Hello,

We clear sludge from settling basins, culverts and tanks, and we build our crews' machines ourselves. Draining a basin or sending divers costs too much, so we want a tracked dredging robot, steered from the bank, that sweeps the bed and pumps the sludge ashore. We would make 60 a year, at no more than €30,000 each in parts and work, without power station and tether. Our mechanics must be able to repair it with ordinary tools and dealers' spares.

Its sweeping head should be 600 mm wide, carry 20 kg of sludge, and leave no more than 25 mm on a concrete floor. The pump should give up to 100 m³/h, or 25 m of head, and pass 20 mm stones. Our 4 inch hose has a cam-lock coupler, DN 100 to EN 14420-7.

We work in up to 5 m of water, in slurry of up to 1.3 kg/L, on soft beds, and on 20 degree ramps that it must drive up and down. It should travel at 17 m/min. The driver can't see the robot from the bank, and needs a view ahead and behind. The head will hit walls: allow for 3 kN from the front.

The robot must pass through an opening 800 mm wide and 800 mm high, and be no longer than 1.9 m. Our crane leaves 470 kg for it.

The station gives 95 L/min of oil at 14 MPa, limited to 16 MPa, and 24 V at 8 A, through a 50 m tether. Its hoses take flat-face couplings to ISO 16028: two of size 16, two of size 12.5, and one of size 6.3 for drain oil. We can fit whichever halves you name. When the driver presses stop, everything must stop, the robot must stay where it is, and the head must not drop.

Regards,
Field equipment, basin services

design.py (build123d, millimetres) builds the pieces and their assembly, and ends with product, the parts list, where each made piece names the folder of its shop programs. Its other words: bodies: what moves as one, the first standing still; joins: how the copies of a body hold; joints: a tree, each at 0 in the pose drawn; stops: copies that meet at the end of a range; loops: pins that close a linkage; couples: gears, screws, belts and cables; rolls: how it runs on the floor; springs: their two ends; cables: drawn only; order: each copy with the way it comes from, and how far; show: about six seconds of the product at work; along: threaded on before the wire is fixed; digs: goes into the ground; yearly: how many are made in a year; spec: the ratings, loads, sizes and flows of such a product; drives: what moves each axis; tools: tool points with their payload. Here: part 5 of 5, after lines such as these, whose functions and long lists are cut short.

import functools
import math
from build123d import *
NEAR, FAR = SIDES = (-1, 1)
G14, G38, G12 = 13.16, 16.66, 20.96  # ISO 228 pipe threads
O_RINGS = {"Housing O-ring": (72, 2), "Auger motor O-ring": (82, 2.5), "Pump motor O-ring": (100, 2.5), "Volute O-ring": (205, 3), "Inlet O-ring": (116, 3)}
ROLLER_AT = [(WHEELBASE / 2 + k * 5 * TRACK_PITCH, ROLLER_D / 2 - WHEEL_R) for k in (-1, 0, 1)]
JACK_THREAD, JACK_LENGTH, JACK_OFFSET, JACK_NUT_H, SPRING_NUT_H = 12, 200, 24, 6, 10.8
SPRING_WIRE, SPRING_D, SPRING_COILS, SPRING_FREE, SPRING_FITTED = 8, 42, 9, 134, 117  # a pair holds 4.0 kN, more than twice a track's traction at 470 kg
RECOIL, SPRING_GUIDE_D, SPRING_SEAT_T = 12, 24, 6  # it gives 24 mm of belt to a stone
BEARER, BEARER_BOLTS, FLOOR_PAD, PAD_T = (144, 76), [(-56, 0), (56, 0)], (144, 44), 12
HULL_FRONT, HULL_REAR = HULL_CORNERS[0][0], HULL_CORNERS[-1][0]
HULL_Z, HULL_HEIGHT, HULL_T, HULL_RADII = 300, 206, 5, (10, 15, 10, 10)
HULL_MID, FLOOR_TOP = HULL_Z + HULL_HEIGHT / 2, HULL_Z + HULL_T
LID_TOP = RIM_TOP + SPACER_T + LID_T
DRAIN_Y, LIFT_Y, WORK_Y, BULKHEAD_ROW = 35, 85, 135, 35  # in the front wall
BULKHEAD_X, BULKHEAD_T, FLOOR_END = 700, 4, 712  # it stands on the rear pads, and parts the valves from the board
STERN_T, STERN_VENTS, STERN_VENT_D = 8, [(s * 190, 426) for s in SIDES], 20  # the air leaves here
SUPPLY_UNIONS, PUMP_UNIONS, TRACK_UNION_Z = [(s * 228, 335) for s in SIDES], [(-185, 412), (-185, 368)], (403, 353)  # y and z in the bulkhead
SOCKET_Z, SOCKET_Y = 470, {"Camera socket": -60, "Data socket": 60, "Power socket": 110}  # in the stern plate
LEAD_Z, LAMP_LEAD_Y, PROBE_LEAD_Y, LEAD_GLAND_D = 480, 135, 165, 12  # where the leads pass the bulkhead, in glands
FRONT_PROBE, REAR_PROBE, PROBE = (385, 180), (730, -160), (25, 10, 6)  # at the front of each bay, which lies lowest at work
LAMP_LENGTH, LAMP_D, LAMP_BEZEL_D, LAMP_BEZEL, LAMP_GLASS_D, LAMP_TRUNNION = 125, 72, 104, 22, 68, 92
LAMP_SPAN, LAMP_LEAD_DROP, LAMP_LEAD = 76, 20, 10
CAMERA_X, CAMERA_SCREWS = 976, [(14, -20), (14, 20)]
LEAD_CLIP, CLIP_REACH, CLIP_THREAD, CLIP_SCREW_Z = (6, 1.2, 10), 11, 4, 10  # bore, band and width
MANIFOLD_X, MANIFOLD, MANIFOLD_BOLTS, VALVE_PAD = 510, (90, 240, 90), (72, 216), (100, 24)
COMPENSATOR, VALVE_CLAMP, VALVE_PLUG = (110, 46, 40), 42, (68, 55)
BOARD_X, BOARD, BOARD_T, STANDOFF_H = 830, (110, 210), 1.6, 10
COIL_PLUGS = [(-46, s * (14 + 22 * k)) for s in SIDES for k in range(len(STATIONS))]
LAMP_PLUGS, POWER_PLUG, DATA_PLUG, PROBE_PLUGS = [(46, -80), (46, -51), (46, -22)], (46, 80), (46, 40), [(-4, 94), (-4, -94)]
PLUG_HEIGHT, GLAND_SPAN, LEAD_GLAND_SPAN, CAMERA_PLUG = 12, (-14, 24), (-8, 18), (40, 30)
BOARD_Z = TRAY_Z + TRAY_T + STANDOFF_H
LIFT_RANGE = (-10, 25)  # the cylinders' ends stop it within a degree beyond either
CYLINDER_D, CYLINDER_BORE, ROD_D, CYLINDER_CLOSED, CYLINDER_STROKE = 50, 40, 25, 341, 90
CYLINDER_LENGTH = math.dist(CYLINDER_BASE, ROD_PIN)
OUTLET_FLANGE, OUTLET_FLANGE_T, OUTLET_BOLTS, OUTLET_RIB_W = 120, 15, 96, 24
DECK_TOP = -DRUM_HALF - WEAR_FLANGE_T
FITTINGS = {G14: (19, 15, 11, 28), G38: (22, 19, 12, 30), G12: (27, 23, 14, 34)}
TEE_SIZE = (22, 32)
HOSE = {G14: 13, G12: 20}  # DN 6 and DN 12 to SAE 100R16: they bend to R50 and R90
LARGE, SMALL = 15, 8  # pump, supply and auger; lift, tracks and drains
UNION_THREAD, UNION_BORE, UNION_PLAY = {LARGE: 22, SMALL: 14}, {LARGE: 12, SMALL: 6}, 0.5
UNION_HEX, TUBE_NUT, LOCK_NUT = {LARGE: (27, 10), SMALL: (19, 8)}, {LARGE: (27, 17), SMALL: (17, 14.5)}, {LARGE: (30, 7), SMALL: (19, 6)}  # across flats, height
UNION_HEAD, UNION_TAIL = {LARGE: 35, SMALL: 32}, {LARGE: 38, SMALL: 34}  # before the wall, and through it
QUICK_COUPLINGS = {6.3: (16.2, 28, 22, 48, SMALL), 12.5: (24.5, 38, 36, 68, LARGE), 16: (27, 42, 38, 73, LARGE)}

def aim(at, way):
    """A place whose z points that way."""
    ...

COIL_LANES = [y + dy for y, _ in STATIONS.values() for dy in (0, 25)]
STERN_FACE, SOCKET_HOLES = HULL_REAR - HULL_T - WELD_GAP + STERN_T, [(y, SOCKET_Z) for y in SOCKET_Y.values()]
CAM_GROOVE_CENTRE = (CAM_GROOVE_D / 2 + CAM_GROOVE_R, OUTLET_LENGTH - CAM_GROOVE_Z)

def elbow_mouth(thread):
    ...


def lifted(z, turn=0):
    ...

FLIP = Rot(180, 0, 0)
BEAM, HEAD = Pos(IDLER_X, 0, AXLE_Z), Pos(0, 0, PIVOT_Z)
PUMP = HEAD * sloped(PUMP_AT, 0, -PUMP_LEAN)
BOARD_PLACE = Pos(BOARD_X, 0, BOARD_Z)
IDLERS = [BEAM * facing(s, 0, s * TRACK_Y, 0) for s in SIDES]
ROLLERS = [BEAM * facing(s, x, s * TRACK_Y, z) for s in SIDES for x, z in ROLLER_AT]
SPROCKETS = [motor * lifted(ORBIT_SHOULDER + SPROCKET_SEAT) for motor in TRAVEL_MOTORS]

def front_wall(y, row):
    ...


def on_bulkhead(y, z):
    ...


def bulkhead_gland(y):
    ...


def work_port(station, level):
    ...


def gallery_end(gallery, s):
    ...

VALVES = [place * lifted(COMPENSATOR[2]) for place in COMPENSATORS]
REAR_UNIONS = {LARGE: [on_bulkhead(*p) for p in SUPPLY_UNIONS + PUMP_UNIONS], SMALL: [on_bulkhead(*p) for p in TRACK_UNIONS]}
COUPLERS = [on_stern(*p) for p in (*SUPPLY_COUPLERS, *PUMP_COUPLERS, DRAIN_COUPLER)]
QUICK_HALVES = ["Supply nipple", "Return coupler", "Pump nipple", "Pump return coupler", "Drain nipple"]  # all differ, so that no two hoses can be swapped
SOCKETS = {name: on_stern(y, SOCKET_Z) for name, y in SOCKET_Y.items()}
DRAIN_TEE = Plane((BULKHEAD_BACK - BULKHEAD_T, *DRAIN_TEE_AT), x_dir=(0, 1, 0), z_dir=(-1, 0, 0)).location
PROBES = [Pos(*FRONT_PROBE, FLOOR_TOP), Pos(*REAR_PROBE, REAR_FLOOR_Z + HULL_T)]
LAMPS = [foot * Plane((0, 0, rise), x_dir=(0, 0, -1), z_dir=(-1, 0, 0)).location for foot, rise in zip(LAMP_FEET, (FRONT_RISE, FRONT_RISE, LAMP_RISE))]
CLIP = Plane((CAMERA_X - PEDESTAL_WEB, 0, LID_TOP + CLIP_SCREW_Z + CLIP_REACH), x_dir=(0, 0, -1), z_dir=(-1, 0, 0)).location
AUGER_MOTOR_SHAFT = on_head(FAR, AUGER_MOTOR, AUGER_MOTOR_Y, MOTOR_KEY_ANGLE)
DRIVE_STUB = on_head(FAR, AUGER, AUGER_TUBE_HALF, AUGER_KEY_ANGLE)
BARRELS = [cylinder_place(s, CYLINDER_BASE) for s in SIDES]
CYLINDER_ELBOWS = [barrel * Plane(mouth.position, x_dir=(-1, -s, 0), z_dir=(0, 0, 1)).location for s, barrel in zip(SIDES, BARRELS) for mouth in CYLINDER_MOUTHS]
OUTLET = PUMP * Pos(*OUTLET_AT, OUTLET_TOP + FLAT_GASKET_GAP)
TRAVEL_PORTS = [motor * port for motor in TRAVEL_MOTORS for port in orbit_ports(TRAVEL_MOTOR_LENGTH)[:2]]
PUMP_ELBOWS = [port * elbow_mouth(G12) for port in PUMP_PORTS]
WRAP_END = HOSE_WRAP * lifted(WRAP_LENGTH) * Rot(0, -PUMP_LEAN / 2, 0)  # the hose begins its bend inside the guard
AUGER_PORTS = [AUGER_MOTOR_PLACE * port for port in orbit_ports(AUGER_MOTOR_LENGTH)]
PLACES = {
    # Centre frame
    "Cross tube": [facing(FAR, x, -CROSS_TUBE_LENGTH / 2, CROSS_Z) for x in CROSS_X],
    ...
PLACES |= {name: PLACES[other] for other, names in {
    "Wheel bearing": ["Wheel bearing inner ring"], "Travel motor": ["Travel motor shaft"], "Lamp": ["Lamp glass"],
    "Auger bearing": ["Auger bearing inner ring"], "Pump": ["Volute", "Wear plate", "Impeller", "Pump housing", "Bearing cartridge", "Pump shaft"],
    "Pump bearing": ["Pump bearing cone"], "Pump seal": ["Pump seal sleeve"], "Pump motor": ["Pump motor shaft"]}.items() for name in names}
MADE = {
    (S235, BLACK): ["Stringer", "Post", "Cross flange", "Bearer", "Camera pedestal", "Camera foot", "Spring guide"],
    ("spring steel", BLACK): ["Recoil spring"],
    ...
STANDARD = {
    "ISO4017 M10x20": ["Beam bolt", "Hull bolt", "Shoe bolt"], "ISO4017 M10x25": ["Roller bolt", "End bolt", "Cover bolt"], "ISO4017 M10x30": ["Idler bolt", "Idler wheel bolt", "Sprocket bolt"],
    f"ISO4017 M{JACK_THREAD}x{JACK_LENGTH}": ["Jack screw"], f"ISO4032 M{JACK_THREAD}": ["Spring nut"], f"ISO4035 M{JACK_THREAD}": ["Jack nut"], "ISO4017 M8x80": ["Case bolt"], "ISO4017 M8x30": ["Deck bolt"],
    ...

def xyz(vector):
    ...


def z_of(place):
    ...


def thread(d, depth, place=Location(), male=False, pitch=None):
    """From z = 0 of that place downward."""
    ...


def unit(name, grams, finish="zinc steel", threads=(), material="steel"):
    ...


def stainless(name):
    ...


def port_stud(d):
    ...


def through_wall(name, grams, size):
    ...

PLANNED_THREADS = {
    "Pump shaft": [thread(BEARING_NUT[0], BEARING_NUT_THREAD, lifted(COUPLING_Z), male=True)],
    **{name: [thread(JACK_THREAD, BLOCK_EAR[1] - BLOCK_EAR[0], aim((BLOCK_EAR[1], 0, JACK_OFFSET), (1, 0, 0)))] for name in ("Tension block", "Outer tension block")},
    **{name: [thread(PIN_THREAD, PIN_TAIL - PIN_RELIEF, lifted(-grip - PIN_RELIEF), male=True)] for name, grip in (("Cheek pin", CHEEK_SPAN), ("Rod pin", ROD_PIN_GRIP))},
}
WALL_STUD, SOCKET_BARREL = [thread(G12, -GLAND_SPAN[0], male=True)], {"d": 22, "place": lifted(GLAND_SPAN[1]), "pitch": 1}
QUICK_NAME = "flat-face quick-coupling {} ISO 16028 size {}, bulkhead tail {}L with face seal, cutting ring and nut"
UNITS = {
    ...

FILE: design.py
    "Gallery coupling": unit("stud coupling ISO 8434-1 15L, G1/2, with cutting ring and nut", 120, threads=port_stud(G12)),
    "Work coupling": unit("stud coupling ISO 8434-1 8L, G3/8, with cutting ring and nut", 70, threads=port_stud(G38)),
    "Auger coupling": unit("stud coupling ISO 8434-1 15L, G3/8, with cutting ring and nut", 100, threads=port_stud(G38)),
    "Drain hose end": unit("hydraulic hose end, swivel stud G1/4", 45, threads=port_stud(G14)),
    "Motor hose end": unit("hydraulic hose end DN 12, swivel stud G1/2", 120, threads=port_stud(G12)),
    "Travel hose end": unit("hydraulic hose end DN 6, reducing swivel stud G1/2", 110, threads=port_stud(G12)),
    "Large elbow": unit("hydraulic hose end, swept 90 degrees, swivel stud G1/2", 280, threads=port_stud(G12)),
    "Hose wrap": {**unit("spiral hose guard for a 20 mm hose, polyethylene, cut to length", 6, "black plastic", material="HDPE"), "flexible": True},
    "Small elbow": unit("hydraulic hose end, swept 90 degrees, swivel stud G1/4", 80, threads=port_stud(G14)),
    "Lift tee": unit("branch tee ISO 8434-1 8L, swivel stud G3/8, with cutting rings and nuts", 140, threads=port_stud(G38)),
    "Bulkhead union": through_wall("bulkhead union ISO 8434-1 15L, M22 x 1.5, with face seal, cutting rings and nuts", 190, LARGE),
    "Small bulkhead union": through_wall("bulkhead union ISO 8434-1 8L, M14 x 1.5, with face seal, cutting rings and nuts", 80, SMALL),
    "Drain tee": through_wall("bulkhead branch tee ISO 8434-1 8L, M14 x 1.5, with face seal, cutting rings and nuts", 150, SMALL),
    **{name: through_wall(QUICK_NAME.format(half, size, QUICK_COUPLINGS[size][-1]), grams, QUICK_COUPLINGS[size][-1]) for name, half, size, grams in (
        ("Supply nipple", "nipple", 12.5, 380), ("Return coupler", "coupler", 12.5, 490), ("Pump nipple", "nipple", 16, 430), ("Pump return coupler", "coupler", 16, 600), ("Drain nipple", "nipple", 6.3, 130))},
    **{name: unit(f"bulkhead lock nut M{UNION_THREAD[size]} x 1.5", grams, "stainless steel", [thread(UNION_THREAD[size], LOCK_NUT[size][1], FLIP)], "stainless steel")
       for name, size, grams in (("Bulkhead nut", LARGE, 22), ("Small bulkhead nut", SMALL, 8), ("Drain tee nut", SMALL, 8))},
    "Relief valve": unit("enclosure relief valve G1/2 with O-ring, opens outward at 0.02 MPa", 70, "stainless steel", WALL_STUD, "stainless steel"),
    "Relief valve nut": unit("bulkhead lock nut G1/2", 16, "stainless steel", [thread(G12, 7, FLIP)], "stainless steel"),
    "Leak probe": unit("self-adhesive optical leak probe for water and oil, 5 V, with lead", 5, "black plastic", material="PC"),
    "Gland": unit("long-thread brass gland M14 x 1.5 with O-ring, for cables of 4 to 8 mm, IP68", 25, "nickel", [thread(UNION_THREAD[SMALL], -GLAND_SPAN[0], male=True)], "brass"),
    **{name: unit(f"underwater bulkhead socket G1/2 with O-ring, {pins}, with lead", 90, "stainless steel", WALL_STUD + barrel, "stainless steel")
       for name, pins, barrel in (("Power socket", "3 pins, 24 V 15 A", []), ("Data socket", "9 pins", []), ("Camera socket", "5 pins", [thread(depth=16, male=True, **SOCKET_BARREL)]))},
    "Camera plug": unit("underwater right-angle plug, 5 pins, with locking sleeve, moulded onto its lead", 30, "black rubber", [thread(depth=14, **SOCKET_BARREL)], "acetal (POM)"),
    "Lead clip": unit("nylon P-clip 6 mm, 10 wide, M4, black", 0.65, "black plastic", material="PA6"),
    "Bulkhead gland": unit("polyamide gland M12 x 1.5 with sealing washer, for cables of 3 to 6.5 mm, IP68", 4, "black plastic", [thread(LEAD_GLAND_D, -LEAD_GLAND_SPAN[0], male=True, pitch=1.5)], "PA6"),
}


def copies(name, *numbers):
    """These copies of a piece, or all of them."""
    return [f"{name}-{n}" for n in numbers or range(1, len(PLACES[name]) + 1)]


def every(*names):
    return [copy for name in names for copy in copies(name)]


def share(k, parts, *names):
    """Share number k of each piece's copies."""
    return [copy for name in names for copy in copies(name)[k * len(PLACES[name]) // parts:(k + 1) * len(PLACES[name]) // parts]]


def place_of(copy):
    name, number = copy.rsplit("-", 1)
    return PLACES[name][int(number) - 1]


def joined(how, these, those):
    return [[a, b, how] for a in these for b in those]


HANDS = list(enumerate(("left", "right")))
WHEELS = ["left idler", "right idler"] + [f"{hand} roller {n + 1}" for _, hand in HANDS for n in range(len(ROLLER_AT))]
WHEEL_HUBS = every("Idler hub", "Roller")
HEAD_WELDMENT = ["Hood", "Hood flange", "Screen post", "Screen stay", "Centre stay", "Arm plate", "Arm cap", "Arm web", "Arm liner", "Pivot boss", "Duct side", "Duct floor", "Pump deck"]

BODIES = {"frame": ["Cross tube-1"]}
BODIES |= {f"{hand} track": share(k, 2, "Travel motor shaft", "Sprocket hub", "Track sprocket", "Sprocket bolt") + [f"{name}-{k + 1}" for name in ("Drive key", "End washer", "End bolt")] for k, hand in HANDS}
BODIES |= {f"{hand} recoil": share(k, 2, "Tension block", "Outer tension block", "Idler bolt", "Idler grease bolt", "Jack screw", "Jack nut", "Spring nut", "Spring guide")
           + share(k, len(WHEELS), "Wheel axle", "Wheel bearing inner ring", "Wheel sleeve") for k, hand in HANDS}
BODIES |= {wheel: [WHEEL_HUBS[k], *share(k, len(WHEELS), "Wheel bearing", "Wheel seal"), *share(k, 2, "Idler wheel", "Idler wheel bolt")] for k, wheel in enumerate(WHEELS)}
BODIES |= {f"{hand} barrel": [f"Cylinder barrel-{k + 1}", *copies("Small elbow", 2 * k + 1, 2 * k + 2)] for k, hand in HANDS}
BODIES |= {f"{hand} rod": [f"Cylinder rod-{k + 1}"] for k, hand in HANDS}
BODIES |= {
    "head": every(*HEAD_WELDMENT, "Pivot bush", "Screen", "Screen screw", "End plate", "Drive plate", "End plate bolt", "Drive plate screw", "Auger housing", "Auger bearing", "Auger seal",
                  "Auger motor", "Chain", "Case gasket", "Chain case", "Case bolt", "Case nut", "Chain shoe", "Shoe washer", "Shoe bolt", "Grease nipple", "Rod pin", "Volute", "Wear plate", "Pump housing", "Pump bearing", "Circlip", "Pump seal", "Seal screw",
                  "Pump motor", "Pump motor screw", "Large elbow", "Hose wrap", "Drain hose end", "Volute screw", "Deck bolt", "Outlet flange", "Outlet coupling",
                  "Outlet gasket", "Motor pad", "Bearing cartridge", "Level screw", *O_RINGS)
    + copies("Motor screw", 5, 6) + copies("Pin nut", 5, 6) + copies("Motor hose end") + copies("Oil plug", 1, 2, 3, 4) + ["Small elbow-5"],
    "auger": every("Auger tube", "Idle stub", "Drive stub", "Seal guard", "Auger sleeve", "Auger spacer", "Right flight", "Left flight", "Auger bearing inner ring", "Auger sprocket") + ["Drive key-4", "Set screw-1"],
    "auger motor": every("Auger motor shaft", "Motor sprocket") + ["Drive key-3", "Set screw-2"],
    "impeller": every("Impeller", "Impeller shim", "Pump shaft", "Pump bearing cone", "Bearing nut", "Pump seal sleeve", "Pump key", "Coupling", "Pump motor shaft") + ["End washer-3", "End bolt-3"],
}

# Welds are MAG, and TIG at the outlet. The beams are welded over dummy axles, and the cheeks over a dummy head.
JOINS = [
    *joined("weld", ["Stringer-1"], copies("Cross tube")),
    *[j for k in range(2) for j in joined("weld", share(k, 2, "Cross tube"), share(k, 2, "Post") + copies("Cross flange", k + 1, k + 3))],
    *[[a, b, "weld"] for a, b in zip(copies("Post"), copies("Bearer"))],
    *[j for k in range(2) for j in joined("weld", share(k, 2, "Beam web"), share(k, 2, "Inner beam plate", "Outer beam plate"))],
    *[[a, b, "weld"] for k in range(2) for a, b in zip(share(k, 2, "Tension lug"), share(k, 2, "Inner beam plate", "Outer beam plate"))],
    *[j for k in range(2) for j in joined("weld", share(k, 2, "Track cover"), share(k, 2, "Cover post"))],
    *[j for k, hub in enumerate(WHEEL_HUBS) for j in joined("press", [hub], share(k, len(WHEELS), "Wheel bearing", "Wheel seal"))],
    *[j for k, axle in enumerate(copies("Wheel axle")) for j in joined("press", [axle], share(k, len(WHEELS), "Wheel bearing inner ring", "Wheel sleeve"))],
    [*copies("Hull wall"), "weld"],
    *joined("weld", copies("Hull wall"), every("Hull floor", "Bulkhead", "Rear floor", "Stern plate", "Hull rim")),
    *joined("weld", ["Stern plate-1"], every("Rear floor", "Hull rim", "Tether eye")),
    *joined("weld", ["Hull floor-1"], every("Floor pad", "Valve pad") + ["Drain boss-1"]),
    *joined("weld", ["Bulkhead-1"], every("Hull floor", "Rear floor", "Hull rim")),
    *joined("weld", ["Rear floor-1"], ["Board tray-1", "Drain boss-2"]),
    ["Leak probe-1", "Hull floor-1", "glue"], ["Leak probe-2", "Rear floor-1", "glue"],
    *[j for k in range(2) for j in joined("weld", share(k, 2, "Cheek"), share(k, 2, "Hull wall", "Lamp shelf"))],
    *joined("weld", ["Hood-1"], every("Hood flange", "Screen post", "Screen stay", "Centre stay", "Arm plate", "Duct side", "Duct floor", "Pump deck")),
    *[j for k in range(2) for j in joined("weld", share(k, 2, "Arm plate"), share(k, 2, "Arm cap", "Arm web", "Arm liner", "Pivot boss"))],
    *joined("weld", copies("Duct side"), every("Duct floor", "Pump deck")),
    ["Duct floor-1", "Pump deck-1", "weld"],
    ["Drive plate-1", "Motor pad-1", "weld"],
    *[j for k in range(2) for j in joined("press", share(k, 2, "Pivot boss"), share(k, 2, "Pivot bush"))],
    *joined("weld", ["Auger tube-1"], every("Idle stub", "Drive stub", "Right flight", "Left flight")),
    [*copies("Right flight"), "weld"], [*copies("Left flight"), "weld"],
    *[[a, b, "weld"] for a, b in zip(every("Idle stub", "Drive stub"), copies("Seal guard"))],
    *[j for k in range(2) for j in joined("press", share(k, 2, "Auger housing"), share(k, 2, "Auger seal"))],
    *[j for k, stub in enumerate(every("Idle stub", "Drive stub")) for j in joined("press", [stub], share(k, 2, "Auger sleeve", "Auger bearing inner ring"))],
    *joined("press", ["Pump shaft-1"], every("Pump bearing cone", "Pump seal sleeve")),  # the sleeve grips by its own O-ring and drive collar
    *joined("press", ["Bearing cartridge-1"], copies("Pump bearing")),
    ["Camera pedestal-1", "Camera foot-1", "weld"],
    ["Circlip-1", "Pump housing-1", "snap"],
    ["Outlet flange-1", "Outlet coupling-1", "weld"],
]

FORWARD, BACK, ABOVE, BELOW = [-1, 0, 0], [1, 0, 0], [0, 0, 1], [0, 0, -1]
LEFT, RIGHT = [0, -1, 0], [0, 1, 0]
PUMP_UP, PUMP_DOWN = z_of(PUMP), z_of(PUMP * FLIP)


def hinge(name, on, place, axis=LEFT, **more):
    return {"name": name, "type": "hinge", "on": on, "moves": name, "at": xyz(place.position), "axis": axis, **more}


JOINTS = [
    *[hinge(f"{hand} track", "frame", SPROCKETS[k]) for k, hand in HANDS],
    *[{"name": f"{hand} recoil", "type": "slide", "on": "frame", "moves": f"{hand} recoil", "at": xyz(IDLERS[k].position), "axis": BACK, "range": [0, RECOIL]} for k, hand in HANDS],
    *[hinge(f"{hand} idler", f"{hand} recoil", IDLERS[k]) for k, hand in HANDS],
    *[hinge(wheel, "frame", place) for wheel, place in zip(WHEELS[len(IDLERS):], ROLLERS)],
    {"name": "lift", "type": "hinge", "on": "frame", "moves": "head", "at": xyz(HEAD.position), "axis": RIGHT, "range": list(LIFT_RANGE)},
    *[hinge(f"{hand} barrel", "frame", BARRELS[k], RIGHT) for k, hand in HANDS],
    *[{"name": f"{hand} rod", "type": "slide", "on": f"{hand} barrel", "moves": f"{hand} rod", "at": xyz(BARRELS[k].position), "axis": xyz(Plane(BARRELS[k]).x_dir),
       "range": [round(CYLINDER_CLOSED - CYLINDER_LENGTH + travel, 2) for travel in (0, CYLINDER_STROKE)]} for k, hand in HANDS],
    hinge("auger", "head", DRIVE_STUB),
    hinge("auger motor", "head", AUGER_MOTOR_SHAFT),
    hinge("impeller", "head", PUMP, PUMP_DOWN),
]


def put(names, way=None, travel=60):
    return {"put": names, "from": way, "travel": travel} if way else {"put": names}


def driven(names, travel=50, then=None):
    """Screws, nuts and fittings go in along their own axes, one step for each direction; then is their way into a room."""
    ways = {}
    for name in names:
        ways.setdefault(tuple(z_of(place_of(name))), []).append(name)
    return [{"put": these, "path": [[travel * v for v in way], then]} if then else put(these, list(way), travel) for way, these in ways.items()]


def in_wall(x, *names):
    """The copies that sit in the cross wall at x."""
    return [copy for copy in every(*names) if abs(place_of(copy).position.X - x) < 2 * STERN_T]


def group(name, steps, way=None, travel=100):
    return [{"group": name, "steps": steps}, put([f"@{name}"], way, travel)]


def key_step(key):
    return put([key], xyz(Plane(place_of(key)).x_dir), 12)


def wheel_steps(k):
    outer, inner = zip(*[share(k, len(WHEELS), name) for name in ("Wheel bearing", "Wheel bearing inner ring")])
    out, inward = z_of(place_of(outer[0])), z_of(place_of(inner[0]))
    steps = [put(copies("Wheel axle", k + 1)), put(list(inner), inward, 30), put([WHEEL_HUBS[k]], out), put(list(outer), out, 30),
             *driven(share(k, len(WHEELS), "Wheel seal"), 15), *driven(share(k, len(WHEELS), "Wheel sleeve"), 15)]
    if WHEEL_HUBS[k] in copies("Idler hub"):
        steps += [put(share(k, 2, "Idler wheel"), out), *driven(share(k, 2, "Idler wheel bolt"))]
    return steps


def spring_steps(n, way):
    """The jack screw is run through spring and nuts into its block. Its nut sets the spring to length; turning the screw then tensions the belt."""
    return [
        *group(f"spring {n}", [put(copies("Spring guide", n)), put(copies("Recoil spring", n), BACK, SPRING_FITTED)], way, 50),
        put(copies("Spring nut", n), way, 50), put(copies("Jack nut", 2 * n - 1, 2 * n), way, 50), put(copies("Jack screw", n), BACK, JACK_LENGTH + 10),
    ]


def track_steps(k):
    out, inward = (LEFT, RIGHT)[k], (RIGHT, LEFT)[k]
    mine = functools.partial(share, k, 2)
    rollers = range(2 + k * len(ROLLER_AT), 2 + (k + 1) * len(ROLLER_AT))
    return [
        put(mine("Inner beam plate")), put(mine("Beam web"), out), put(mine("Outer beam plate"), out), put(mine("Tension lug")[:1], inward), put(mine("Tension lug")[1:], out),
        *[step for n in rollers for step in group(WHEELS[n], wheel_steps(n), BELOW)], *driven(mine("Roller bolt", "Roller grease bolt")),
        *group(WHEELS[k], wheel_steps(k), FORWARD, 200), *driven(mine("Tension block", "Outer tension block")), *driven(mine("Idler bolt", "Idler grease bolt")),
        *spring_steps(2 * k + 1, inward), *spring_steps(2 * k + 2, out),
        put(mine("Travel motor", "Travel motor shaft"), inward, 80), *driven(copies("Motor screw", 2 * k + 1, 2 * k + 2)), *driven(mine("Travel hose end"), 20),
        key_step(f"Drive key-{k + 1}"), put(mine("Sprocket hub"), out), put(mine("Track sprocket"), out, 80), *driven(mine("Sprocket bolt")),
        put(copies("End washer", k + 1), out), put(copies("End bolt", k + 1), out),
        {"put": mine("Rubber track"), "in_place": "wound"},  # the endless belt is levered on with the idler drawn back, then tensioned
    ]


def lamp_steps(k):
    return [put(share(k, len(LAMPS), "Lamp", "Lamp glass"), ABOVE, 80), *driven(share(k, len(LAMPS), "Trunnion screw"), 20)]


FRAME_STEPS = [
    put(["Cross tube-1"]), put(["Stringer-1"], BACK), put(["Cross tube-2"], BACK), put(copies("Post"), ABOVE), *driven(copies("Cross flange")), put(copies("Bearer"), ABOVE),
]
UNIONS, UNION_NUTS = ("Bulkhead union", "Small bulkhead union"), ("Bulkhead nut", "Small bulkhead nut", "Relief valve nut")
UP_AND_OUT, DOWN_AND_OUT = [0, 0, HULL_HEIGHT], [0, 0, -HULL_HEIGHT]
HULL_STEPS = [
    put(["Hull floor-1"]), put([*copies("Floor pad"), "Drain boss-1"], BELOW), put(every("Valve pad", "Bulkhead"), ABOVE), put(["Rear floor-1"], BACK), put(["Board tray-1"], ABOVE), put(["Drain boss-2"], BELOW, 160),
    put(["Hull wall-1"], LEFT, 320), put(["Hull wall-2"], RIGHT, 320), put(["Stern plate-1"], BACK), put(["Hull rim-1"], ABOVE), put(["Tether eye-1"], BACK), put(copies("Cheek"), FORWARD), put(copies("Lamp shelf"), ABOVE),
    *driven(in_wall(HULL_FRONT, *UNIONS, "Gland") + every(*QUICK_HALVES, *SOCKETS), 45), *driven(["Relief valve-2", *copies("Oil plug", 5, 6)], 160),
    *driven(in_wall(BULKHEAD_X, *UNIONS, "Relief valve"), 60, DOWN_AND_OUT),
    *driven(in_wall(HULL_FRONT, *UNION_NUTS) + in_wall(BULKHEAD_X, *UNION_NUTS, "Drain tee"), 150, UP_AND_OUT), *driven(in_wall(HULL_REAR, *UNION_NUTS), 60, DOWN_AND_OUT),
    *driven(["Relief valve nut-2", "Drain tee nut-1"]), *driven(copies("Bulkhead gland"), 15), put(copies("Leak probe"), ABOVE, 220),
]
VALVE_STEPS = [
    put(["Manifold-1"]), *driven(every("Gallery plug", "Gallery coupling", "Work coupling", "Auger coupling", "Lift tee"), 20),
    put(copies("Compensator"), ABOVE), put(every("Valve", "Lift valve", "Auger valve"), ABOVE), *driven(copies("Valve screw"), 100),
]
HEAD_STEPS = [
    put(["Hood-1"]), put(every("Screen stay", "Centre stay"), FORWARD, 280), put(["Hood flange-1", "Screen post-1"], LEFT, 120), put(["Hood flange-2", "Screen post-2"], RIGHT, 120),
    put(["Duct floor-1"], BACK), put(["Duct side-1"], LEFT), put(["Duct side-2"], RIGHT), put(["Pump deck-1"], PUMP_UP, 120),
    *[step for k, hand in HANDS for step in group(f"{hand} arm", [
        put(copies("Arm plate", 2 * k + 1)), put(share(k, 2, "Arm cap", "Arm web", "Arm liner", "Pivot boss"), (LEFT, RIGHT)[k]), put(copies("Arm plate", 2 * k + 2), (LEFT, RIGHT)[k])], [0.7071, 0, 0.7071])],
    put(copies("Pivot bush", 1, 3), LEFT, 30), put(copies("Pivot bush", 2, 4), RIGHT, 30),
    *[put([half], FORWARD, 280) for half in copies("Screen")], *driven(copies("Screen screw") + copies("Grease nipple", 1, 2)),
]
AUGER_STEPS = [
    put(["Auger tube-1"]), put(["Idle stub-1"], LEFT), put(["Drive stub-1"], RIGHT), *driven(copies("Seal guard"), 110),
    *[put([flight], way, 300) for name, way in (("Right flight", LEFT), ("Left flight", RIGHT)) for flight in copies(name)],
    *driven(copies("Auger sleeve"), 110),  # once the weldment has been straightened, and its journals finished between centres
    *[step for k, hand in HANDS for step in (
        *group(f"{hand} auger housing", [put(share(k, 2, "Auger housing")), *[put([seal], (RIGHT, LEFT)[k], 20) for seal in share(k, 2, "Auger seal")],
                                       *driven(copies("Grease nipple", k + 3))], (LEFT, RIGHT)[k], 110),
        *[put(["Auger spacer-1"], LEFT)] * (k == 0), put(share(k, 2, "Auger bearing", "Auger bearing inner ring"), (LEFT, RIGHT)[k], 80), put(share(k, 2, "Housing O-ring"), (LEFT, RIGHT)[k], 80))],
    key_step("Drive key-4"),
]
AUGER_DRIVE_STEPS = [
    *group("drive plate", [put(["Drive plate-1"]), put(["Motor pad-1"], LEFT), *driven(copies("Case bolt"), 90), put(["Auger motor O-ring-1"], LEFT),
                           *group("auger motor", [put(every("Auger motor", "Auger motor shaft")), key_step("Drive key-3")], LEFT), *driven(copies("Motor screw", 5, 6))], RIGHT, 200),
    *driven(copies("Drive plate screw")), put(["End plate-1"], LEFT), *driven(copies("End plate bolt")),
    put(every("Auger sprocket", "Motor sprocket"), RIGHT), *driven(copies("Set screw"), 20), put(["Chain shoe-1"], RIGHT), *driven(copies("Shoe washer")), *driven(copies("Shoe bolt")),
    {"put": ["Chain-1"], "in_place": "wound"},  # laid round the sprockets and closed by its connecting link; the shoe is then set for 3 mm of play
    put(["Case gasket-1"], RIGHT, 90), put(["Chain case-1"], RIGHT, 90), *driven(copies("Case nut")),
    *driven(copies("Oil plug", 3, 4) + copies("Motor hose end") + copies("Drain hose end"), 20),  # the case is filled to the brim with fluid grease
]
PUMP_STEPS = [
    put(["Pump housing-1"]),
    *group("pump shaft", [put(["Pump shaft-1"]), put(["Pump bearing-1", "Pump bearing cone-1"], PUMP_UP, 110), put(["Bearing cartridge-1"], PUMP_UP, 110),
                          put(["Pump bearing-2", "Pump bearing cone-2"], PUMP_UP, 70), put(["Bearing nut-1"], PUMP_UP), key_step("Pump key-2")], PUMP_UP, 250),
    put(["Circlip-1"], PUMP_UP, 80), put(every("Pump seal", "Pump seal sleeve"), PUMP_DOWN, 100), *driven(copies("Seal screw")),
    put(["Impeller shim-1"], PUMP_DOWN), key_step("Pump key-1"), put(["Impeller-1"], PUMP_DOWN), put(["End washer-3"], PUMP_DOWN), put(["End bolt-3"], PUMP_DOWN), put(["Coupling-1"], PUMP_UP, 80),
    put(["Pump motor O-ring-1"], PUMP_UP), *group("pump motor", [put(every("Pump motor", "Pump motor shaft")), key_step("Pump key-3")], PUMP_UP), *driven(copies("Pump motor screw"), 220),
    put(["Volute O-ring-2"], PUMP_DOWN, 120), put(["Volute-1"], PUMP_DOWN, 120), put(["Volute O-ring-1"], PUMP_DOWN), put(["Outlet gasket-1"], PUMP_UP),
    *group("outlet", [put(["Outlet flange-1"]), put(["Outlet coupling-1"], PUMP_UP)], PUMP_UP), *driven(every("Volute screw", "Level screw") + copies("Oil plug", 1, 2), 30),
    *driven(copies("Large elbow") + ["Small elbow-5"], 20),
]
LID_STEPS = [
    put(["Lid O-ring-1"], ABOVE), put(["Lid gasket-1"], ABOVE), put(copies("Lid spacer"), ABOVE), put(["Lid-1"], ABOVE), *driven(copies("Lid screw")),
    *group("pedestal", [put(["Camera pedestal-1"]), put(["Camera foot-1"], BACK)], ABOVE), *driven(copies("Camera screw"), 120),
    *lamp_steps(2), *driven(copies("Lead clip")), *driven(copies("Clip screw")), *driven(copies("Camera plug")),  # the lid lifts off with its camera once this plug is drawn
]
ORDER = [
    *FRAME_STEPS,
    *[step for k, hand in HANDS for step in group(f"{hand} track unit", track_steps(k), (LEFT, RIGHT)[k], 250)], *driven(copies("Beam bolt"), 25),
    *[step for k, hand in HANDS for step in group(f"{hand} cover", [put(share(k, 2, "Track cover")), *driven(share(k, 2, "Cover post"))], (LEFT, RIGHT)[k], 140)], *driven(copies("Cover bolt"), 30),
    *group("compartment", HULL_STEPS, ABOVE), *driven(copies("Hull bolt"), 25),
    *group("valve block", VALVE_STEPS, ABOVE, 220), *driven(copies("Manifold screw"), 110),
    *driven(copies("Standoff")), put(["Control board-1"], ABOVE, 160), *driven(copies("Board screw")),
    *group("head", [*HEAD_STEPS, *group("auger", AUGER_STEPS, FORWARD, 280), *AUGER_DRIVE_STEPS,
                    put(["Inlet O-ring-1"], PUMP_UP), put(["Wear plate-1"], PUMP_UP, 150), *group("pump", PUMP_STEPS, PUMP_UP, 250), *driven(copies("Deck bolt"), 35)], FORWARD, 300),
    *driven(copies("Cheek pin", 1, 2), 110), *driven(copies("Pin nut", 1, 2), 25, [60, 0, 300]),
    *[step for k, hand in HANDS for step in group(f"{hand} cylinder", [put(share(k, 2, "Cylinder barrel", "Cylinder rod")), *driven(copies("Small elbow", 2 * k + 1, 2 * k + 2), 15)], ABOVE)],
    *driven(copies("Cheek pin", 3, 4) + copies("Rod pin"), 110), *driven(copies("Pin nut", 3, 4, 5, 6), 24),
    put(copies("Lamp bracket"), ABOVE), *driven(copies("Bracket screw")), *lamp_steps(0), *lamp_steps(1),
    *LID_STEPS,
    {"put": copies("Hose wrap"), "in_place": "wound"},
]


def via(body, point, way):
    return [body, xyz(point), xyz(Vector(way).normalized())]


def leaves(body, place, z=0):
    return via(body, (place * lifted(z)).position, z_of(place))


def enters(body, place, z=0):
    return via(body, (place * lifted(z)).position, z_of(place * FLIP))


def line(d, *through):
    return {"d": d, "finish": "black rubber", "through": list(through)}


def tube(d, *through):
    return {"d": d, "finish": "zinc steel", "through": list(through)}


def to_tail(place, size):
    return enters("frame", place * FLIP, UNION_TAIL[size])


def to_union(place, size):
    return enters("frame", place, UNION_HEAD[size])


def from_union(place, size):
    return leaves("frame", place, UNION_HEAD[size])


def from_plug(point):
    return leaves("frame", BOARD_PLACE * Pos(*point, BOARD_T), PLUG_HEIGHT)


def over_board(point, step, rise=20):
    """Where a lead has bent over from its plug."""
    return via("frame", (BOARD_X + point[0] + step[0], point[1] + step[1], BOARD_Z + BOARD_T + PLUG_HEIGHT + rise), (*step, 0))


def through_gland(place, span=GLAND_SPAN):
    return [leaves("frame", place, z) for z in span]


def through_bulkhead(y):
    return through_gland(bulkhead_gland(y), LEAD_GLAND_SPAN)


def coil_cable(plug, lane, valve, front):
    x, y, z = (valve * Pos(VALVE_PLUG[0], 0, VALVE_PLUG[1])).position
    return line(5, from_plug(plug), over_board(plug, (-20, 0)), *through_bulkhead(lane), via("frame", (x, lane, z), FORWARD), *[via("frame", (x - 40, lane, z), FORWARD), via("frame", (x - 108, y, z), FORWARD)] * front)


def tee_arm(tee, s):
    return leaves("frame", tee * aim((0, 0, TEE_SIZE[0]), (s, 0, 0)), TEE_SIZE[1])


def from_port(station, level):
    return leaves("frame", work_port(station, level), FITTINGS[G38][3])


def to_probe(place):
    return via("frame", (place * Pos(PROBE[0] / 2, 0, PROBE[2] / 2)).position, FORWARD)


LAMP_TAIL = Pos(LAMP_LEAD_DROP, 0, LAMP_TRUNNION - LAMP_LENGTH - LAMP_LEAD) * FLIP
UNDER_MANIFOLD = FLOOR_TOP + PAD_T / 2

# Oil from the power station ashore, 14 MPa at work and 16 MPa at most, by five hoses to the quick couplings in the stern plate; the station's relief valves limit every stall.
#   The pump motor has its own pair, 58 L/min, which only passes through the compartment; its speed is set at the station.
#   A second pair, 37 L/min, feeds the manifold: in at the near nipple, back at the far coupler.
#   Four valves, each on a compensator, meter the left track (7 L/min), both cylinders (1.8, through two tees), the right track (7) and the auger (21).
#   The case drains of the pump and auger motors go to the tank by the fifth hose, and meet no other line.
#   The lift's spool vents both lines in its middle, so that the counterbalance valves seat and hold the head.
#   Shut spools hold the tracks on a slope; the motors have no brake, and creep by their own leakage.
# 24 V, 8 A from the station, through the power socket to J1; the stop button ashore drops it and the pump's oil, and every spool springs to its middle.
#   Eight coils, 0.8 A each, behind fuse F1: low-side switches Q1 to Q8, plugs J11 to J18, one two-core cable each; a shunt for each valve sets its current.
#   Three lamp-cameras, 0.5 A each, through the two front glands and the camera socket: plugs J3 to J5, each behind its own resetting fuse, F3 to F5.
#   The cameras stay on; Q9 to Q11 dim each one's LEDs. Each has a twisted pair for its video, which the board passes on to J2 and the data socket.
# 5 V, 0.5 A from the board's converter: the controller, the leak probes of both bays at J7 and J8, and the RS-485 link at J2 through the data socket.
CABLES = [
    # Steel tubes, 15 x 1.5 and 8 x 1, with cutting rings at both ends: from the stern plate to the bulkhead
    *[tube(LARGE, from_union(union, LARGE), to_tail(coupler, LARGE)) for union, coupler in zip(REAR_UNIONS[LARGE], COUPLERS)],
    tube(SMALL, leaves("frame", DRAIN_TEE * FLIP, UNION_TAIL[SMALL]), to_tail(COUPLERS[-1], SMALL)),
    # and inside the compartment
    *[tube(LARGE, leaves("frame", gallery_end(-s, s), FITTINGS[G12][3]), via("frame", (MANIFOLD_X + 85, y, z), BACK), to_tail(on_bulkhead(y, z), LARGE)) for s, (y, z) in zip(SIDES, SUPPLY_UNIONS)],
    *[tube(LARGE, leaves("frame", front_wall(-WORK_Y, row) * FLIP, UNION_TAIL[LARGE]), via("frame", (MANIFOLD_X - 35, y, z), BACK), to_tail(on_bulkhead(y, z), LARGE)) for row, (y, z) in zip((1, -1), PUMP_UNIONS)],
    *[tube(LARGE, from_port("auger", level), to_tail(front_wall(WORK_Y, row), LARGE)) for level, row in enumerate((1, -1))],
    *[tube(SMALL, tee_arm(work_port("lift", level), s), to_tail(front_wall(s * LIFT_Y, row), SMALL)) for s in SIDES for level, row in enumerate((1, -1))],
    *[tube(SMALL, from_port(f"{hand} track", level), to_tail(REAR_UNIONS[SMALL][2 * k + level], SMALL)) for k, hand in HANDS for level in range(2)],
    *[tube(SMALL, tee_arm(DRAIN_TEE, s), *[via("frame", (MANIFOLD_X + x, s * 70, UNDER_MANIFOLD), FORWARD) for x in (110, -70)], to_tail(front_wall(s * DRAIN_Y, -1), SMALL)) for s in SIDES],
    # Hoses down to the travel motors
    *[line(HOSE[G14], from_union(union, SMALL), enters("frame", port, FITTINGS[G12][3])) for union, port in zip(REAR_UNIONS[SMALL], TRAVEL_PORTS)],
    # Hoses to the head, with slack for the lift
    line(HOSE[G12], leaves("head", PUMP_ELBOWS[0]), leaves("head", WRAP_END), via("head", (-89, -130, 460), BELOW), via("head", (-40, -130, 365), (1, 0, -0.7)), via("head", (75, -WORK_Y, 350), (1, 0, 0.4)),
         to_union(front_wall(-WORK_Y, -1), LARGE)),
    line(HOSE[G12], leaves("head", PUMP_ELBOWS[1]), via("frame", (100, 0, 395), (0.2, -0.8, -0.1)), to_union(front_wall(-WORK_Y, 1), LARGE)),
    line(HOSE[G12], leaves("head", AUGER_PORTS[0], FITTINGS[G12][3]), via("head", (-125, 105, 455), (0.9, -0.1, 0.3)), via("frame", (75, 140, 460), (1, 0.1, 0.1)), to_union(front_wall(WORK_Y, 1), LARGE)),
    line(HOSE[G12], leaves("head", AUGER_PORTS[1], FITTINGS[G12][3]), via("head", (-120, 155, 440), (1, 0.1, 0.2)), via("frame", (80, 150, 395), (0.8, -0.2, -0.6)), to_union(front_wall(WORK_Y, -1), LARGE)),
    line(HOSE[G14], leaves("head", PLACES["Small elbow"][4] * elbow_mouth(G14)), via("head", (-80, 135, 500), (0.1, 0.2, -0.9)), via("frame", (100, 60, 395), (0.8, -0.6, 0)), to_union(front_wall(-DRAIN_Y, -1), SMALL)),
    line(HOSE[G14], leaves("head", AUGER_PORTS[2], FITTINGS[G14][3]), via("head", (-150, 125, 320), (0.8, 0, 0.5)), via("frame", (40, 115, 350), (0.8, -0.4, 0.1)), to_union(front_wall(DRAIN_Y, -1), SMALL)),
    *[line(HOSE[G14], leaves(f"{hand} barrel", CYLINDER_ELBOWS[2 * k + n] * elbow_mouth(G14)), via("frame", (x, SIDES[k] * y, z), (1, SIDES[k] * out, rise)), to_union(front_wall(SIDES[k] * LIFT_Y, row), SMALL))
      for k, hand in HANDS for n, (row, (x, y, z), out, rise) in enumerate([(1, (125, 70, 380), -0.2, 0.1), (-1, (115, 70, 340), 0.1, -0.3)])],
    # Leads
    *[coil_cable(plug, lane, VALVES[n // 2], n % 2) for n, (plug, lane) in enumerate(zip(sorted(COIL_PLUGS), COIL_LANES))],
    *[line(d, from_plug(plug), over_board(plug, (28, 0), 28), leaves("frame", SOCKETS[name], GLAND_SPAN[0]))
      for name, plug, d in (("Camera socket", LAMP_PLUGS[2], 6), ("Data socket", DATA_PLUG, 7), ("Power socket", POWER_PLUG, 7))],
    *[line(6, from_plug(plug), *bends, *through_bulkhead(s * LAMP_LEAD_Y), via("frame", (MANIFOLD_X - 90, s * LAMP_LEAD_Y, LEAD_Z), FORWARD),
           *through_gland(front_wall(s * DRAIN_Y, 1)), via("frame", (225, s * 65, 490), (0.2, 0.7 * s, 1)), via("frame", (210, s * 205, 590), (0, 0, 1)), enters("frame", lamp * LAMP_TAIL))
      for s, plug, lamp, bends in zip(SIDES, LAMP_PLUGS, LAMPS, ([over_board(LAMP_PLUGS[0], (-22, -10), 24)], [over_board(LAMP_PLUGS[1], (-22, 12), 24), over_board((-24, 50), (0, 20), 24)]))],
    line(6, leaves("frame", LAMPS[2] * LAMP_TAIL), via("frame", (CAMERA_X - 68, 32, LID_TOP + 42), (0.6, 0.4, -0.8)),
         *[via("frame", (CLIP * Pos(0, 0, LEAD_CLIP[0] / 2 + LEAD_CLIP[1])).position + (0, y, 0), LEFT) for y in (LEAD_CLIP[2] / 2, -LAMP_D / 2)],
         *[via("frame", (x, SOCKET_Y["Camera socket"], CLIP.position.Z), BACK) for x in (CAMERA_X - 6, STERN_FACE)], enters("frame", SOCKETS["Camera socket"] * aim((CAMERA_PLUG[1], 0, CAMERA_PLUG[0]), (1, 0, 0)))),

    line(4, from_plug(PROBE_PLUGS[0]), over_board(PROBE_PLUGS[0], (0, 18), 16), *through_bulkhead(PROBE_LEAD_Y), via("frame", (MANIFOLD_X - 30, 180, 430), (-1, 0, -2)), to_probe(PROBES[0])),
    line(4, from_plug(PROBE_PLUGS[1]), over_board(PROBE_PLUGS[1], (0, -16), 14), via("frame", (BOARD_X - 14, REAR_PROBE[1] + 10, BOARD_Z), (-0.5, -0.6, -0.6)), to_probe(PROBES[1])),
]

product = {
    "name": "Tracked sludge dredging robot",
    "yearly": 60,
    "pieces": {
        **{name: {"folder": name.lower().replace(" ", "_"), "material": material, "finish": finish, "threads": PLANNED_THREADS.get(name, [])} for (material, finish), names in MADE.items() for name in names},
        **{name: {"bought": size, **(stainless(name) if size.startswith("ISO") else {})} for size, names in STANDARD.items() for name in names},
        **UNITS,
    },
    "bodies": BODIES,
    "joins": JOINS,
    "joints": JOINTS,
    "stops": [{"joint": f"{hand} recoil", "at": end, "between": [f"{name}-{2 * k + 1}", f"Tension lug-{2 * k + 1}"]} for k, hand in HANDS for end, name in ((0, "Jack screw"), (RECOIL, "Spring guide"))],
    "springs": [{"copy": spring, "from": ["frame", xyz((place_of(spring) * lifted(SPRING_FITTED)).position)], "to": [f"{hand} recoil", xyz(place_of(spring).position)]}
                for k, hand in HANDS for spring in share(k, 2, "Recoil spring")],
    "loops": [{"between": [f"{hand} rod", "head"], "at": xyz(place_of(f"Cylinder rod-{k + 1}").position), "axis": RIGHT} for k, hand in HANDS],
    "couples": [
        *[{"follows": f"{hand} idler", "drive": f"{hand} track", "between": share(k, 2, "Idler wheel", "Track sprocket"), "belt": f"Rubber track-{k + 1}"} for k, hand in HANDS],
        *[{"follows": f"{hand} roller {n + 1}", "drive": f"{hand} track", "between": [roller, f"Track sprocket-{k + 1}"], "belt": f"Rubber track-{k + 1}"}
          for k, hand in HANDS for n, roller in enumerate(share(k, 2, "Roller"))],
        {"follows": "auger motor", "drive": "auger", "between": ["Motor sprocket-1", "Auger sprocket-1"], "belt": "Chain-1"},
    ],
    "drives": [  # rated at 12 MPa across the motor or piston, peak at 16 MPa
        *[{"joint": f"{hand} track", "by": share(k, 2, "Travel motor", "Travel motor shaft"), "rated": 500, "peak": 660, "speed": 133} for k, hand in HANDS],
        {"joint": "lift", "by": ["Cylinder barrel-1", "Cylinder rod-1"], "rated": 2200, "peak": 2950, "speed": 8, "brake": True},  # with the far cylinder, piped in parallel: both retracting, at the shortest lever (128 mm), less 5% for the seals; the brake is their counterbalance valves
        {"joint": "auger", "by": ["Auger motor-1", "Auger motor shaft-1"], "rated": 320, "peak": 420, "speed": 600},
        {"joint": "impeller", "by": ["Pump motor-1", "Pump motor shaft-1"], "rated": 44, "peak": 59, "speed": 13200},
    ],
    "tools": [{"on": "Hood-1", "at": xyz(place_of("Auger tube-1").position), "payload_kg": 20}],
    "rolls": {"along": FORWARD, "wheels": [[f"{hand} track", f"Track sprocket-{k + 1}"] for k, hand in HANDS]},  # it rolls on the belts, which circulate with the sprockets
    "digs": every("Right flight", "Left flight", "End plate", "Drive plate", "Hood", "Hood flange", "Chain case", "Case gasket") + ["Oil plug-3"],
    "cables": CABLES,
    "order": ORDER,
    "show": [
        {"move": {"lift": LIFT_RANGE[1]}, "seconds": 1.2},
        {"move": {"roll": 300}, "seconds": 1.2},
        {"move": {"lift": -4, "auger": 360, "impeller": 1440}, "seconds": 1.4},
        {"move": {"roll": 600, "auger": 1440, "impeller": 7200}, "seconds": 2.4, "steady": True},
    ],
    "spec": {
        "grams": 424000,
        "volts": 24, "watts": 140, "ip": 68,  # to 5 m of water, which lid and floors bear
        "mates": [[f"{name}-1", f"ISO 16028 size {size}"] for name, size in zip(QUICK_HALVES, (12.5, 12.5, 16, 16, 6.3))],
        "loads": [{"joint": "auger", "newton_metres": 420}, {"joint": "impeller", "newton_metres": 59}, {"in": "Manifold-1", "bar": 160}, {"in": "Volute-1", "bar": 3},
                  {"on": "Hood-1", "newtons": 3000, "way": BACK}],
        "flows": [{"of": "water", "bar": 2.5, "in": xyz((PUMP * lifted(DECK_TOP)).position), "out": xyz((OUTLET * lifted(OUTLET_FLANGE_T + CAM_GROOVE_CENTRE[1])).position), "bore": 20}],
    },
}
